We want a build-it-yourself toy gripper for children of six and up: a hand-worked claw with two jaws that they put together themselves and then pick things up with. It's a cheap pocket-money product, about 20,000 kits a year. We're a laser-cutting shop for flat sheet, with no moulds and no money for any. I also have nobody to count loose parts into bags, so the kit has to go out as one flat pack no bigger than 240 x 160 mm. Anything bought in has to be ordinary stock. The child builds it bare-handed, without tools or glue.

It's worked with one hand. Two fingers, about 30 mm wide side by side, squeeze towards the palm, and they shouldn't have to reach more than 40 mm from where the palm rests. The tips should open to at least 100 mm, and the jaws must open again by themselves when the child lets go. An easy squeeze of 14 N should hold 30 g, say a foam block or a small soft toy. Some kids will pull as hard as they can, so nothing may break at 50 N.

Built up, keep it within 140 mm wide and 175 mm tall in any position, so that it fits our shop display, and under 20 g so that small hands don't tire. It's used indoors and dry.

# The design

## What the hand gives and what the jaws need

There are two load cases. The easy squeeze is 14 N, or 7 N for each jaw. The hard pull is 50 N, or 25 N for each jaw, and it sizes the wood. Holding 30 g takes 0.3 N of friction.

Each tip must move at least 50 mm sideways, while the fingers have 40 mm of reach at most. The mechanism must therefore turn a short pull into a large swing.

## From a short pull to a wide bite

| Choice | Options | Result |
|---|---|---|
| Drive | Scissor handles | The hand closes by perhaps 25 mm. With 75 mm jaws and 100 mm between the tips, the handles would be about 19 mm long, too short for two fingers. |
| | Rack and toothed jaws | A module 2 tooth, 4.5 tall and 4 at the root, sees 25 × 4.5 / (2 × 4²/6) = 21 MPa. Where it points across the face grain, one ply of three carries it at about 63 MPa. |
| | **Slider and two links** | Pins and holes in place of gear teeth. Chosen. |
| Return | Springs cut into the sheet | A strip 1 wide and 20 long, bent through 43.5°, strains 1.9%. Wood takes about 1%. |
| | **Rubber bands** | Ordinary stock, fitted by hand. Chosen. |
| Sheet | 2 mm acrylic | About 24 cm³ at 1.19 g/cm³ is 29 g, over the limit. |
| | 2 mm MDF | No grain to run along thin sprung arms. |
| | 3 mm plywood | About 25 g in a dense grade. |
| | **2 mm plywood** | 13 to 17 g. Chosen. |

The palm rests on the bottom bar of a frame, and the fingers pull a slider down inside it. Three layers keep the parts out of each other's way: jaws and front guides in front, frame and slider in the middle, links and rear guides behind.

## Linkage

The jaw pivots are 52 mm apart, and each drive pin sits 15 mm inboard of its pivot. A stroke of 11.0 mm swings each jaw 43.5°. With a 20 mm crank the drive pins would close to 12 mm apart, and the 15 mm link ends would collide.

The link's lever about the pivot grows from 13.1 mm open to 14.9 mm shut. The slider's top edge against the frame is the open stop; the tips meeting is the closed one.

| Easy squeeze, jaws shut | For each jaw |
|---|---|
| From the link, 7 N × 14.9 mm | 104 N mm |
| Taken by the band, 2.2 N × 8 mm | 18 N mm |
| Left after friction (estimate) | 60 N mm |
| At the tip, 60 / 71 mm | 0.85 N |

At a friction of 0.3, two tips hold 2 × 0.85 × 0.3 = 0.5 N against the 0.3 N needed.

## Bands that let go as the jaws close

Two size 12 bands run from hooks on the frame to hooks on the jaws, one strand in front and one behind. They stretch from 67 to 78 mm, and I estimate 1.7 to 2.2 N each. Their lever about the pivot falls from 20 to 8 mm, so holding is easier than closing. Without friction the slider needs 5 N to start and 2.4 N to stay shut.

## A slider that can't jam or fall out

The slider is 48.5 mm wide in a 50 mm opening, with 29.8 mm of straight side. An off-centre pull jams it only beyond 29.8 / (2 × 0.4) = 37 mm, and the finger window ends 17 mm from the centre.

A guide in front and one behind lap 3.6 mm over each edge. If they were clamped on the frame they would pinch the slider, so a stepped key sets them 2.5 mm apart for the 2 mm slider.

## Pins from the same sheet

A single flat strip in an 8 mm hole can shift almost 0.5 mm either way. Two slit halves pushed together crosswise bear on the hole with corners all round, 7.7 mm across, and each half brings a head for its own side.

The drive pins are loaded worst. At 50 N the link pulls with 25 / cos 14° = 26 N, two layers behind the jaw. That pries the heads apart with 26 × 4.1 / 6.75 = 16 N. Two barbs of 0.35 × 2 mm, at a crushing strength of about 30 MPa, hold some 40 N.

## Grain, piece by piece

Every wooden piece is bare 2 mm three-ply, cut by laser. The process asks for flat outlines and lead-ins on legs. The grain is chosen for each piece.

| Piece | Count | Material, process | Face grain |
|---|---|---|---|
| Frame | 1 | plywood, laser | along the rails |
| Slider | 1 | plywood, laser | along the finger bar |
| Left and right jaw | 1 each | plywood, laser | along the jaw |
| Link | 2 | plywood, laser | across, round the ends of the holes |
| Front and rear guide | 2 each | plywood, laser | out over the slider |
| Guide key | 2 | plywood, laser | along the tongues |
| Short and long pin half | 4 and 2 | plywood, laser | along the arms |
| Rear pin half | 6 | plywood, laser | along the legs |
| Rubber band, size 12 | 2 | natural rubber, bought | – |

The finger bar is 6 mm deep. At 50 N spread over the window it sees 50 × 34.3 / 8 / 12 = 18 MPa. The palm bar, 9 mm deep, sees 12 MPa, but its face grain runs across it, so the core ply carries about 35 MPa. In the link I estimate 37 MPa in the plies beside its hole, against about 60. The jaws have only 2.5 mm of wood below their pin holes, and their face grain points at that edge.

All 24 pieces are to stay in one sheet on small bridges, not in the model yet, with the slider, turned a quarter for its grain, nested inside the frame's opening. Nobody counts wooden parts, but packing must add two bands to each kit. Who does that is still to be asked of the buyer.

Plywood thickness can vary by 8%, or 0.16 mm, which is more than the 0.1 mm of play in the slits. Sheets are therefore gauged and sorted into lots within 0.03 mm, and slits, slots and grips are cut to the lot.

## Building it, and mending it

1. Push a key through each rear guide, then through the frame from behind.
2. Lay in the slider and click on the front guides.
3. Pin the links to the slider.
4. Lay on the jaws, and pin them to the frame and to the links.
5. Stretch a band over the two hooks on each side.

A pair of pin halves goes home with about 10 N. Bands can be replaced without taking anything apart. There is no wiring.

## Check against the brief

| Target | Verdict |
|---|---|
| Cheap, 20,000 a year | Not costed. Gauging the sheets is extra work, to be priced with wood and cutting time before release. |
| One flat pack, 240 × 160 | Not shown; the nest is estimated at 210 × 135 and must be drawn. |
| Flat sheet, no moulds, ordinary stock | Met: 24 laser-cut pieces and two size 12 bands. |
| No tools, no glue | All joints push together; to be tested with children. |
| Two fingers, 30 mm | Met: 34.3 mm window. |
| Reach up to 40 mm | Met: 39.9 mm from palm edge to finger bar. |
| Tips open 100 mm | Met: 112 mm. |
| Opens by itself | To be tested. |
| 30 g at 14 N | To be tested; 1.7 times in hand at the tips, nearly shut, but nothing on a 30 mm block until the jaw faces change. |
| Survives 50 N | To be tested, first at the jaws' pin holes. The stress below them must be worked out, and the heel deepened if it's too high. |
| 140 × 175 mm | Met: 126 wide when open, 157 tall in mid-swing. |
| Under 20 g | Met: 13 g in light ply, 17 g in a denser grade. |
| Children of six and up | Not shown; a toy-safety check, to EN 71 in Europe, is still to be done. |
| Indoors and dry | Met: bare plywood and natural rubber suit it. |

These weak spots stay open:

- **Reopening.** Near the closed end the rear strand drags over the frame's top corner. If friction reaches 0.6, the bands have only about 1.2 times what they need. Wax on the corner helps, but the kit has none; the corner must be cut lower, to bend the strand less.
- **Wide objects.** The jaw faces diverge towards the tips. A 30 mm block at the middle teeth already needs a friction of about 0.3, or teeth that sink in. The faces must be angled to lie parallel at about that width.
- **Tips.** A side push of less than 1 N can make them slip past each other. The pivot pins' end play of 0.3 mm must come down, to hold them better in line.
- **Back of the toy.** The pin latches stand 10 mm out behind the layers, and the safety check must include them.

Pinching I don't accept: a child's finger in the gap under the slider can take the whole 50 N of a hard pull, so at least 12 mm must be left at the very end of the slider's travel. A slider 43.5 mm tall over an 11.2 mm palm bar would leave only 6 mm. At 37.8 mm tall, over a 9 mm bar, the gap closes from 24.9 to 13.9 mm. If the tips slip past each other, the drive pins stop at the ends of their slots in the frame, with 12.4 mm left, or barely 12 once the pins' play is taken up. The slots must therefore end about 2° sooner, which gives back 0.5 mm. The gap takes up nearly all the reach: 9 + 24.9 + 6 = 39.9 mm. It also lowers the finger window to 19.4 mm, for fingers about 15 mm thick.

design.py (build123d, millimetres) builds the pieces and their assembly, and ends with product, the parts list, where each made piece names the folder of its shop programs. Its other words: bodies: what moves as one, the first standing still; joins: how the copies of a body hold; joints: a tree, each at 0 in the pose drawn; holds_by: the pair that keeps a setting, or hand, or load; stops: copies that meet at the end of a range; loops: pins that close a linkage; springs: their two ends; order: each copy with the way it comes from, and how far; show: about six seconds of the product at work; stands: false if it is held, hung or bolted down; in_place: wound, tied or threaded where it sits; yearly: how many are made in a year; spec: the ratings, loads, sizes and flows of such a product; tools: tool points with their payload.

FILE: design.py
"""A hand-worked gripper kit, laser-cut from one sheet of plywood.

Three layers: jaws and front guides; frame and slider; links and rear guides.
Pulling the slider down shuts the jaws, and two rubber bands open them.
"""
from math import atan2, copysign, cos, degrees, hypot, radians, sin, sqrt, tan

from build123d import *


# Sheet and fits
sheet = 2  # as gauged: sheets are graded into lots within 0.03, and every slit, slot and grip follows the lot's thickness
press = 0.1  # of a key's necks in their slots; it stops rattle, while shoulders and barbs bear the load
end_play = 0.3  # of every pin over its layers, which is also the room past its barbs
layer_gap = 0.05  # the share of it that lies between two layers
pin_play = 0.3  # over the corners of a pin's shank
slit_play = 0.1  # of a pin half in the other's slit
slide_play = 0.25  # between the slider and each guide
lead_in = 0.6  # chamfer on legs and necks, half as deep as long
small_radius = 0.5
pin_hole = 8

# Barbs: about 10 N pushes a pair home; a pin's then hold 40 N, where a hard squeeze pries with 16, and a key's hold 25 N
pin_bite, key_bite = 0.35, 0.4
barb_length, barb_land, barb_angle = 2.5, 1, 25

# Linkage
pivot_x, pivot_z = 26, 80.2
crank = 15  # from a jaw's pivot to its drive pin
open_angle = 43
slider_pin_pitch, slider_pin_z = 17.5, 65.5
link_width = 12
eye_width = 15  # of a link's ends
eye_crown = 2.2  # beyond the hole, as much as stays clear of the finger window
eye_blend = 5

# Frame
frame_width, frame_height, frame_radius = 72, 103, 3.5
opening_width, opening_height, opening_radius = 50, 62.7, 4
palm_bar = 9
arc_slot_width = 9
arc_slot_overrun = 3.5  # degrees below the pivot
notch_x, notch_width = 31.7, 2.7
notch_bottom, notch_top = 20.3, 28.2
finger_tip_x, finger_tip_z, finger_tip_radius = 36.3, 23, 0.9
finger_bulge_x, finger_bulge_z, finger_root_z = 38.2, 28.5, 33.5
hook_back_radius = 10

# Slider
slider_width, slider_height = 48.5, 37.8  # short enough to leave a finger 12 under it, even if the tips slip past each other
window_width, window_height, window_radius = 34.3, 19.4, 1.2
pull_bar = 6

# Guides and keys
guide_width, guide_length, guide_radius = 11.5, 31, 2
key_x, key_z = 28.9, 43.5
key_offset = 2.5  # from the guide's middle
key_end = 7  # over the barbs
key_end_gap = 1.2  # between the barbs' backs, for them to close
latch_play = 0.1  # between the front guide and the barbs
tongue_width, tongue_gap = 1.6, 1  # the two sprung tongues, and the room outside each
tongue_root = 4  # their depth in the head
frame_neck, rear_neck = 12, 15  # the key's width in the frame and in the rear guide
key_head_width, key_head_height, key_head_radius = 18, 8, 3

# Cross pins
head_width = 11.5
head_height, head_radius = 3, 0.8
arm_root_width, arm_tip_width = 1.6, 1.2  # a front half's two sprung arms taper, so that they bend evenly
arm_knee = 0.5  # the shank narrows to the arms within this much either side of the rear head's underside
latch_height = 7.5  # from the rear head's underside to the notch that the barbs drop into
left_pivot_turn, left_drive_turn, left_slider_turn = 23, -22, 59
right_pivot_turn, right_drive_turn, right_slider_turn = 79, 103, 35

# Jaws, from the pivot: x outward, y toward the tip
heel, heel_inner, heel_outer, heel_radius = 6.5, 21.3, 6.9, 3
bite = 25.4  # to the middle line of the teeth
throat_y, throat_radius = 14, 20
point_y, tip_radius = 75.1, 2
back_x, back_angle, back_radius = 6.6, 38, 35
seat_y, seat_width = 26, 2.5
hook_bulge_x, hook_bulge_y, hook_point_y, hook_tip_radius = 13.3, 27, 35, 1
first_tooth, tooth_pitch, tooth_count = 30.5, 6.4, 6
tooth_rise, tooth_radius = 1.5, 1.5
large_window, large_window_at = 18, (-7.7, 19.5)
small_window, small_window_at = 15, (-10.4, 40)

# Rubber bands, as stretched
band_width, band_thickness = 1.4, 1
band_on_frame, band_on_jaw = 13, 10  # lengths that lie flat on the wood

# Worked out
opening_top = palm_bar + opening_height
slider_bottom = opening_top - slider_height
layer = sheet + layer_gap
shank_width = sqrt((pin_hole - pin_play) ** 2 - sheet**2)
slit_width = sheet + slit_play
short_grip = 2 * sheet + end_play
long_grip = 3 * sheet + end_play
pin_end = latch_height + barb_length
tenon_width = key_end - 2 * key_bite
guide_layer = sheet + slide_play
neck_length = 2 * sheet + 2 * slide_play  # sets the width of the slider's channel
tip_y = point_y - tip_radius / tan(radians(45 - back_angle / 2))
jaw_swing = open_angle + degrees(atan2(pivot_x - bite, tip_y))  # until the tips meet


def on_jaw(x, y, angle=open_angle):
    """Where a point of the right jaw lies on the frame, with the jaw open by angle."""
    c, s = cos(radians(angle)), sin(radians(angle))
    return pivot_x + x * c + y * s, pivot_z - x * s + y * c


slider_pin_x = slider_pin_pitch / 2
drive_x, drive_z = on_jaw(-crank, 0)
link_pitch = hypot(drive_x - slider_pin_x, drive_z - slider_pin_z)
link_lean = degrees(atan2(drive_x - slider_pin_x, drive_z - slider_pin_z))
shut_x, shut_z = on_jaw(-crank, 0, open_angle - jaw_swing)
stroke = slider_pin_z - shut_z + sqrt(link_pitch**2 - (shut_x - slider_pin_x) ** 2)
link_swing = link_lean - degrees(atan2(shut_x - slider_pin_x, shut_z - slider_pin_z + stroke))
band_foot_x = notch_x + notch_width - band_width / 2
band_top_x, band_top_z = on_jaw(back_x + seat_width - band_width / 2, seat_y)
band_span = hypot(band_top_x - band_foot_x, band_top_z - notch_top)
band_lean = degrees(atan2(band_top_x - band_foot_x, band_top_z - notch_top))


def outline(corners):
    """A face through corners (x, y, radius), each rounded by its radius."""
    with BuildSketch() as shape:
        with BuildLine():
            Polyline([(x, y) for x, y, _ in corners], close=True)
        make_face()
        for x, y, radius in corners:
            if radius:
                fillet(shape.vertices().sort_by_distance((x, y, 0))[0], radius)
    return shape.sketch


def symmetric(corners):
    """The corners of a right half, followed by those of the left half."""
    return corners + [(-x, y, radius) for x, y, radius in reversed(corners)]


def barb(edge, crest, y):
    """The corners of a barb: a square catch from edge to crest at y, a land, and a ramp back to its tip."""
    ramp = copysign((barb_length - barb_land) * tan(radians(barb_angle)), edge - crest)
    return [(edge, y, 0), (crest, y, 0), (crest, y + barb_land, 0), (crest + ramp, y + barb_length, 0)]


def make_frame():
    side = frame_width / 2
    finger_x = notch_x + notch_width
    edge = outline(symmetric([
        (side, 0, frame_radius),
        (side, notch_bottom, 0),
        (notch_x, notch_bottom, small_radius),
        (notch_x, notch_top, small_radius),
        (finger_x, notch_top, small_radius),
        (finger_x, finger_tip_z, finger_tip_radius),
        (finger_tip_x, finger_tip_z, finger_tip_radius),
        (finger_bulge_x, finger_bulge_z, hook_back_radius),
        (side, finger_root_z, small_radius),
        (side, frame_height, frame_radius),
    ]))
    with BuildPart() as frame:
        extrude(edge, amount=sheet)
        with BuildSketch():
            with Locations((0, palm_bar + opening_height / 2)):
                RectangleRounded(opening_width, opening_height, opening_radius)
            with Locations((pivot_x, pivot_z)):
                Circle(pin_hole / 2)
            with Locations((key_x, key_z)):
                Rectangle(sheet, frame_neck - press)
            with BuildLine(mode=Mode.PRIVATE):  # the drive pin's way
                way = CenterArc((pivot_x, pivot_z), crank, 180 - open_angle, open_angle + arc_slot_overrun)
            SlotArc(way, arc_slot_width)
            mirror(about=Plane.YZ)
        extrude(amount=sheet, mode=Mode.SUBTRACT)
    return frame.part


def make_slider():
    with BuildPart() as slider:
        with BuildSketch():
            RectangleRounded(slider_width, slider_height, opening_radius, align=(Align.CENTER, Align.MIN))
            with Locations((0, pull_bar + window_height / 2)):
                RectangleRounded(window_width, window_height, window_radius, mode=Mode.SUBTRACT)
        extrude(amount=sheet)
        with Locations((0, slider_pin_z - slider_bottom, sheet)), GridLocations(slider_pin_pitch, 0, 2, 1):
            Hole(pin_hole / 2)
    return slider.part


def jaw(side):
    """The right (1) or left (-1) jaw. The teeth of one face the gullets of the other."""
    waves = 2 * tooth_count - 1
    teeth_from = first_tooth - tooth_pitch / 4
    teeth_to = teeth_from + waves * tooth_pitch / 2
    teeth = [(-bite + side * (-1) ** n * tooth_rise, first_tooth + n * tooth_pitch / 2, tooth_radius) for n in range(waves)]
    hook_x = back_x + seat_width
    corners = [
        (-heel_inner, -heel, heel_radius),
        (heel_outer, -heel, heel_radius),
        (hook_bulge_x, hook_bulge_y, hook_back_radius),
        (hook_x, hook_point_y, hook_tip_radius),
        (hook_x, seat_y, small_radius),
        (back_x, seat_y, small_radius),
        (back_x, point_y - (bite + back_x) * tan(radians(back_angle)), back_radius),
        (-bite, point_y, tip_radius),
        (-bite, teeth_to, tooth_radius),
        *reversed(teeth),
        (-bite, teeth_from, tooth_radius),
        (-bite, throat_y, throat_radius),
    ]
    edge = outline(corners)
    with BuildPart() as plate:
        extrude(edge, amount=sheet)
        with Locations((0, 0, sheet), (-crank, 0, sheet)):
            Hole(pin_hole / 2)
        with Locations((*large_window_at, sheet)):
            Hole(large_window / 2)
        with Locations((*small_window_at, sheet)):
            Hole(small_window / 2)
        if side < 0:
            mirror(about=Plane.YZ, mode=Mode.REPLACE)
    return plate.part


def make_left_jaw():
    return jaw(-1)


def make_right_jaw():
    return jaw(1)


def make_link():
    """Both ends are alike, so that it fits either way round."""
    eye_inset = (eye_width - pin_hole) / 2 - eye_crown
    with BuildPart() as link:
        with BuildSketch() as plan:
            Rectangle(link_width, link_pitch, align=(Align.CENTER, Align.MIN))
            with Locations((0, eye_inset), (0, link_pitch - eye_inset)):
                Circle(eye_width / 2)
            fillet(plan.edges().filter_by(Axis.Y).vertices(), eye_blend)
        extrude(amount=sheet)
        with Locations((0, 0, sheet), (0, link_pitch, sheet)):
            Hole(pin_hole / 2)
    return link.part


def guide(slot_length):
    """A plate that laps over the slider's edge, with its key slot at the origin."""
    with BuildPart() as plate:
        with BuildSketch():
            with Locations((-key_offset, 0)):
                RectangleRounded(guide_width, guide_length, guide_radius)
            Rectangle(sheet, slot_length, mode=Mode.SUBTRACT)
        extrude(amount=sheet)
    return plate.part


def make_front_guide():
    return guide(tenon_width)


def make_rear_guide():
    return guide(rear_neck - press)


def make_guide_key():
    """The rear guide seats under the head, the frame on the first shoulder and the front guide on the second,
    where two barbed tongues snap over it."""
    catch = neck_length + sheet + latch_play
    outside, inside = tenon_width / 2, tenon_width / 2 - tongue_width
    root_radius = 0.4 * tongue_gap
    edge = outline(symmetric([
        (key_head_width / 2, -key_head_height, key_head_radius),
        (key_head_width / 2, 0, 0),
        (rear_neck / 2, 0, 0),
        (rear_neck / 2, guide_layer - lead_in, 0),
        (rear_neck / 2 - lead_in / 2, guide_layer, 0),
        (frame_neck / 2, guide_layer, 0),
        (frame_neck / 2, neck_length - lead_in, 0),
        (frame_neck / 2 - lead_in / 2, neck_length, 0),
        (outside + tongue_gap, neck_length, 0),
        (outside + tongue_gap, -tongue_root, root_radius),
        (outside, -tongue_root, root_radius),
        *barb(outside, key_end / 2, catch),
        (key_end_gap / 2, catch + barb_length, 0),
        (key_end_gap / 2, catch, 0),
        (inside, neck_length, 0),
        (inside, -tongue_root, sheet / 2),
    ]))
    with BuildPart() as key:
        extrude(edge, amount=sheet)
    return key.part


def front_pin_half(grip):
    """Its head lies on the front layer, and its arms stand out behind the layers, which end at the origin.
    The rear half slides in between them, crosswise, until the barbs drop into its notch."""
    slit, slit_radius = slit_width / 2, sheet / 2
    edge = outline(symmetric([
        (head_width / 2, -grip - head_height, head_radius),
        (head_width / 2, -grip, 0),
        (shank_width / 2, -grip, 0),
        (shank_width / 2, -arm_knee, 0),
        (slit + arm_root_width, arm_knee, sheet),
        (slit + arm_tip_width, pin_end, small_radius),
        *reversed(barb(slit, sheet / 2 - pin_bite, latch_height)),
        (slit, -grip / 2 - slit_radius, slit_radius),
    ]))
    with BuildPart() as half:
        extrude(edge, amount=sheet)
    return half.part


def make_short_pin_half():
    return front_pin_half(short_grip)


def make_long_pin_half():
    return front_pin_half(long_grip)


def make_rear_pin_half():
    """It fits either front half. Its legs complete the cross in the holes, and its head shields the barbs."""
    edge = outline(symmetric([
        (slit_width / 2, latch_height, 0),
        (slit_width / 2, pin_end, 0),
        (shank_width / 2, pin_end, head_radius),
        (head_width / 2, head_height, head_radius),
        (head_width / 2, 0, 0),
        (shank_width / 2, 0, 0),
        (shank_width / 2, lead_in - long_grip, 0),
        (shank_width / 2 - lead_in / 2, -long_grip, 0),
        (slit_width / 2 + lead_in / 2, -long_grip, 0),
        (slit_width / 2, lead_in - long_grip, 0),
        (slit_width / 2, -short_grip / 2, 0),
    ]))
    with BuildPart() as half:
        extrude(edge, amount=sheet)
    return half.part


def make_rubber_band():
    """A size 12 band, stretched along z from the frame's hook to the jaw's, one layer further forward.
    As the jaw shuts, the rear strand lays itself on the frame's back and bends 30 degrees over its round corner."""
    face = sheet / 2
    with BuildPart() as band:
        with BuildSketch(Plane.YZ):
            with BuildLine():
                Polyline((face, 0), (face, band_on_frame), (face - layer, band_span), (-face - layer, band_span),
                         (-face - layer, band_span - band_on_jaw), (-face, 0), close=True)
            inside = make_face()
            offset(amount=band_thickness)
            add(inside, mode=Mode.SUBTRACT)
        extrude(amount=band_width / 2, both=True)
    return band.part


def flat(x, z, forward=0, turn=0, flipped=False):
    """The place of a plate whose middle lies forward of the frame's, turned anticlockwise."""
    return Pos(x, -forward, z) * Rot(X=90) * Rot(Z=turn) * Rot(Y=180 * flipped) * Pos(Z=-sheet / 2)


def edgewise(x, z, forward, turn, from_behind=False):
    """The place of a pin half or key that is pushed through the layers."""
    return Pos(x, -forward, z) * Rot(Y=-turn) * Rot(Z=180 * from_behind) * Pos(Z=-sheet / 2)


def stretched(side):
    """The place of the right (1) or left (-1) band."""
    return Pos(side * band_foot_x, 0, notch_top) * Rot(Y=side * band_lean)


if __name__ == "__main__":
    frame, slider, link = make_frame(), make_slider(), make_link()
    left_jaw, right_jaw = make_left_jaw(), make_right_jaw()
    front_guide, rear_guide, guide_key = make_front_guide(), make_rear_guide(), make_guide_key()
    short_half, long_half, rear_half = make_short_pin_half(), make_long_pin_half(), make_rear_pin_half()
    rubber_band = make_rubber_band()
    key_seat = -guide_layer - sheet / 2
    pivot_seat, slider_seat, drive_seat = (layer - short_grip) / 2, (-layer - short_grip) / 2, -long_grip / 2
    assembly = Compound(children=[
        flat(0, 0) * frame,  # Frame-1
        flat(0, slider_bottom) * slider,  # Slider-1
        flat(-pivot_x, pivot_z, layer, open_angle) * left_jaw,  # Left jaw-1
        flat(pivot_x, pivot_z, layer, -open_angle) * right_jaw,  # Right jaw-1
        flat(-slider_pin_x, slider_pin_z, -layer, link_lean) * link,  # Link-1
        flat(slider_pin_x, slider_pin_z, -layer, -link_lean) * link,  # Link-2
        flat(-key_x, key_z, guide_layer, flipped=True) * front_guide,  # Front guide-1
        flat(key_x, key_z, guide_layer) * front_guide,  # Front guide-2
        flat(-key_x, key_z, -guide_layer, flipped=True) * rear_guide,  # Rear guide-1
        flat(key_x, key_z, -guide_layer) * rear_guide,  # Rear guide-2
        edgewise(-key_x, key_z, key_seat, 90, True) * guide_key,  # Guide key-1
        edgewise(key_x, key_z, key_seat, 90, True) * guide_key,  # Guide key-2
        edgewise(-pivot_x, pivot_z, pivot_seat, left_pivot_turn) * short_half,  # Short pin half-1
        edgewise(pivot_x, pivot_z, pivot_seat, right_pivot_turn) * short_half,  # Short pin half-2
        edgewise(-slider_pin_x, slider_pin_z, slider_seat, left_slider_turn) * short_half,  # Short pin half-3
        edgewise(slider_pin_x, slider_pin_z, slider_seat, right_slider_turn) * short_half,  # Short pin half-4
        edgewise(-drive_x, drive_z, drive_seat, left_drive_turn) * long_half,  # Long pin half-1
        edgewise(drive_x, drive_z, drive_seat, right_drive_turn) * long_half,  # Long pin half-2
        edgewise(-pivot_x, pivot_z, pivot_seat, left_pivot_turn + 90) * rear_half,  # Rear pin half-1
        edgewise(pivot_x, pivot_z, pivot_seat, right_pivot_turn + 90) * rear_half,  # Rear pin half-2
        edgewise(-slider_pin_x, slider_pin_z, slider_seat, left_slider_turn + 90) * rear_half,  # Rear pin half-3
        edgewise(slider_pin_x, slider_pin_z, slider_seat, right_slider_turn + 90) * rear_half,  # Rear pin half-4
        edgewise(-drive_x, drive_z, drive_seat, left_drive_turn + 90) * rear_half,  # Rear pin half-5
        edgewise(drive_x, drive_z, drive_seat, right_drive_turn + 90) * rear_half,  # Rear pin half-6
        stretched(-1) * rubber_band,  # Rubber band-1
        stretched(1) * rubber_band,  # Rubber band-2
    ])

front, behind = [0, -1, 0], [0, 1, 0]
pale_face, cut_edge = "#f0c8a4 plywood", "#7a3a20 plywood"
finishes = {
    **dict.fromkeys(["Frame", "Slider", "Left jaw", "Right jaw", "Link", "Front guide", "Rear guide"], pale_face),
    **dict.fromkeys(["Guide key", "Short pin half", "Long pin half", "Rear pin half"], cut_edge),
}
tool_x, tool_z = on_jaw(-bite, first_tooth + 2 * tooth_pitch)

product = {
    "name": "Plywood toy gripper kit",
    "yearly": 20000,
    "pieces": {
        **{name: {"folder": name.lower().replace(" ", "_"), "material": "plywood", "finish": finish} for name, finish in finishes.items()},
        "Rubber band": {"bought": "rubber band size 12, 45 x 1.6 x 1.1", "material": "rubber NR", "finish": "#f0a800 rubber", "grams": 0.2},
    },
    "bodies": {  # the cross pins turn freely in all their holes; each is carried here by one plate
        "frame": ["Frame-1", "Short pin half-1", "Rear pin half-1", "Short pin half-2", "Rear pin half-2"],
        "slider": ["Slider-1", "Short pin half-3", "Rear pin half-3", "Short pin half-4", "Rear pin half-4"],
        "left jaw": ["Left jaw-1", "Long pin half-1", "Rear pin half-5"],
        "right jaw": ["Right jaw-1", "Long pin half-2", "Rear pin half-6"],
        "left link": ["Link-1"],
        "right link": ["Link-2"],
    },
    "joins": [  # pushed together by hand, with no glue
        *[[f"Guide key-{n}", plate, "press"] for n in (1, 2) for plate in (f"Rear guide-{n}", "Frame-1")],
        *[[f"Guide key-{n}", f"Front guide-{n}", "snap"] for n in (1, 2)],
        *[[f"Short pin half-{n}", f"Rear pin half-{n}", "snap"] for n in (1, 2, 3, 4)],
        *[[f"Long pin half-{n}", f"Rear pin half-{n + 4}", "snap"] for n in (1, 2)],
    ],
    "joints": [
        {"name": "squeeze", "type": "slide", "on": "frame", "moves": "slider", "at": [0, 0, key_z], "axis": [0, 0, -1], "range": [0, stroke], "holds_by": "hand"},  # the bands return it
        {"name": "left jaw", "type": "hinge", "on": "frame", "moves": "left jaw", "at": [-pivot_x, -layer / 2, pivot_z], "axis": behind, "range": [0, jaw_swing]},
        {"name": "right jaw", "type": "hinge", "on": "frame", "moves": "right jaw", "at": [pivot_x, -layer / 2, pivot_z], "axis": front, "range": [0, jaw_swing]},
        {"name": "left link", "type": "hinge", "on": "slider", "moves": "left link", "at": [-slider_pin_x, layer / 2, slider_pin_z], "axis": behind, "range": [0, link_swing]},
        {"name": "right link", "type": "hinge", "on": "slider", "moves": "right link", "at": [slider_pin_x, layer / 2, slider_pin_z], "axis": front, "range": [0, link_swing]},
    ],
    "loops": [
        {"between": ["left link", "left jaw"], "at": [-drive_x, layer, drive_z], "axis": behind},
        {"between": ["right link", "right jaw"], "at": [drive_x, layer, drive_z], "axis": behind},
    ],
    "stops": [
        {"joint": "squeeze", "at": 0, "between": ["Slider-1", "Frame-1"]},
        {"joint": "squeeze", "at": stroke, "between": ["Left jaw-1", "Right jaw-1"]},
    ],
    "springs": [  # each band stretches from 67 to 78 and stays outboard of its pivot, on a lever of 20 to 8
        {"copy": "Rubber band-1", "from": ["frame", [-band_foot_x, 0, notch_top]], "to": ["left jaw", [-band_top_x, -layer, band_top_z]]},
        {"copy": "Rubber band-2", "from": ["frame", [band_foot_x, 0, notch_top]], "to": ["right jaw", [band_top_x, -layer, band_top_z]]},
    ],
    "order": [
        {"put": ["Frame-1"]},
        {"group": "left rear guide", "steps": [{"put": ["Rear guide-1"]}, {"put": ["Guide key-1"], "from": behind, "travel": 12}]},
        {"put": ["@left rear guide"], "from": behind, "travel": 12},
        {"group": "right rear guide", "steps": [{"put": ["Rear guide-2"]}, {"put": ["Guide key-2"], "from": behind, "travel": 12}]},
        {"put": ["@right rear guide"], "from": behind, "travel": 12},
        {"put": ["Slider-1"], "from": front, "travel": 12},
        {"put": ["Front guide-1", "Front guide-2"], "from": front, "travel": 12},
        {"put": ["Short pin half-3", "Short pin half-4"], "from": front, "travel": 20},
        {"put": ["Link-1", "Link-2"], "from": behind, "travel": 15},
        {"put": ["Rear pin half-3", "Rear pin half-4"], "from": behind, "travel": 20},
        {"put": ["Left jaw-1", "Right jaw-1"], "from": front, "travel": 12},
        {"put": ["Short pin half-1", "Short pin half-2", "Long pin half-1", "Long pin half-2"], "from": front, "travel": 20},
        {"put": ["Rear pin half-1", "Rear pin half-2", "Rear pin half-5", "Rear pin half-6"], "from": behind, "travel": 20},
        {"put": ["Rubber band-1", "Rubber band-2"], "in_place": "wound"},  # each is stretched once over its two hooks
    ],
    "show": [
        {"move": {"squeeze": stroke}, "seconds": 1.5},
        {"move": {"squeeze": 0}, "seconds": 1},
        {"move": {"squeeze": 0.7 * stroke}, "seconds": 1},
        {"move": {"squeeze": stroke}, "seconds": 1.5},
        {"move": {"squeeze": 0}, "seconds": 1},
    ],
    "tools": [{"on": "Right jaw-1", "at": [tool_x, -layer, tool_z], "payload_kg": 0.03}],
    "stands": False,
    "spec": {
        "size": [126, None, 150],
        "grams": 13,
        "work": [{"drive": "squeeze", "by": "finger", "out": "right jaw", "travel": 43, "newtons": 60}],  # N mm on each shut jaw, for a pull of 14 N
        "loads": [{"joint": "squeeze", "newtons": 50}],  # a hard pull of two fingers; 7 N starts the jaws
    },
}
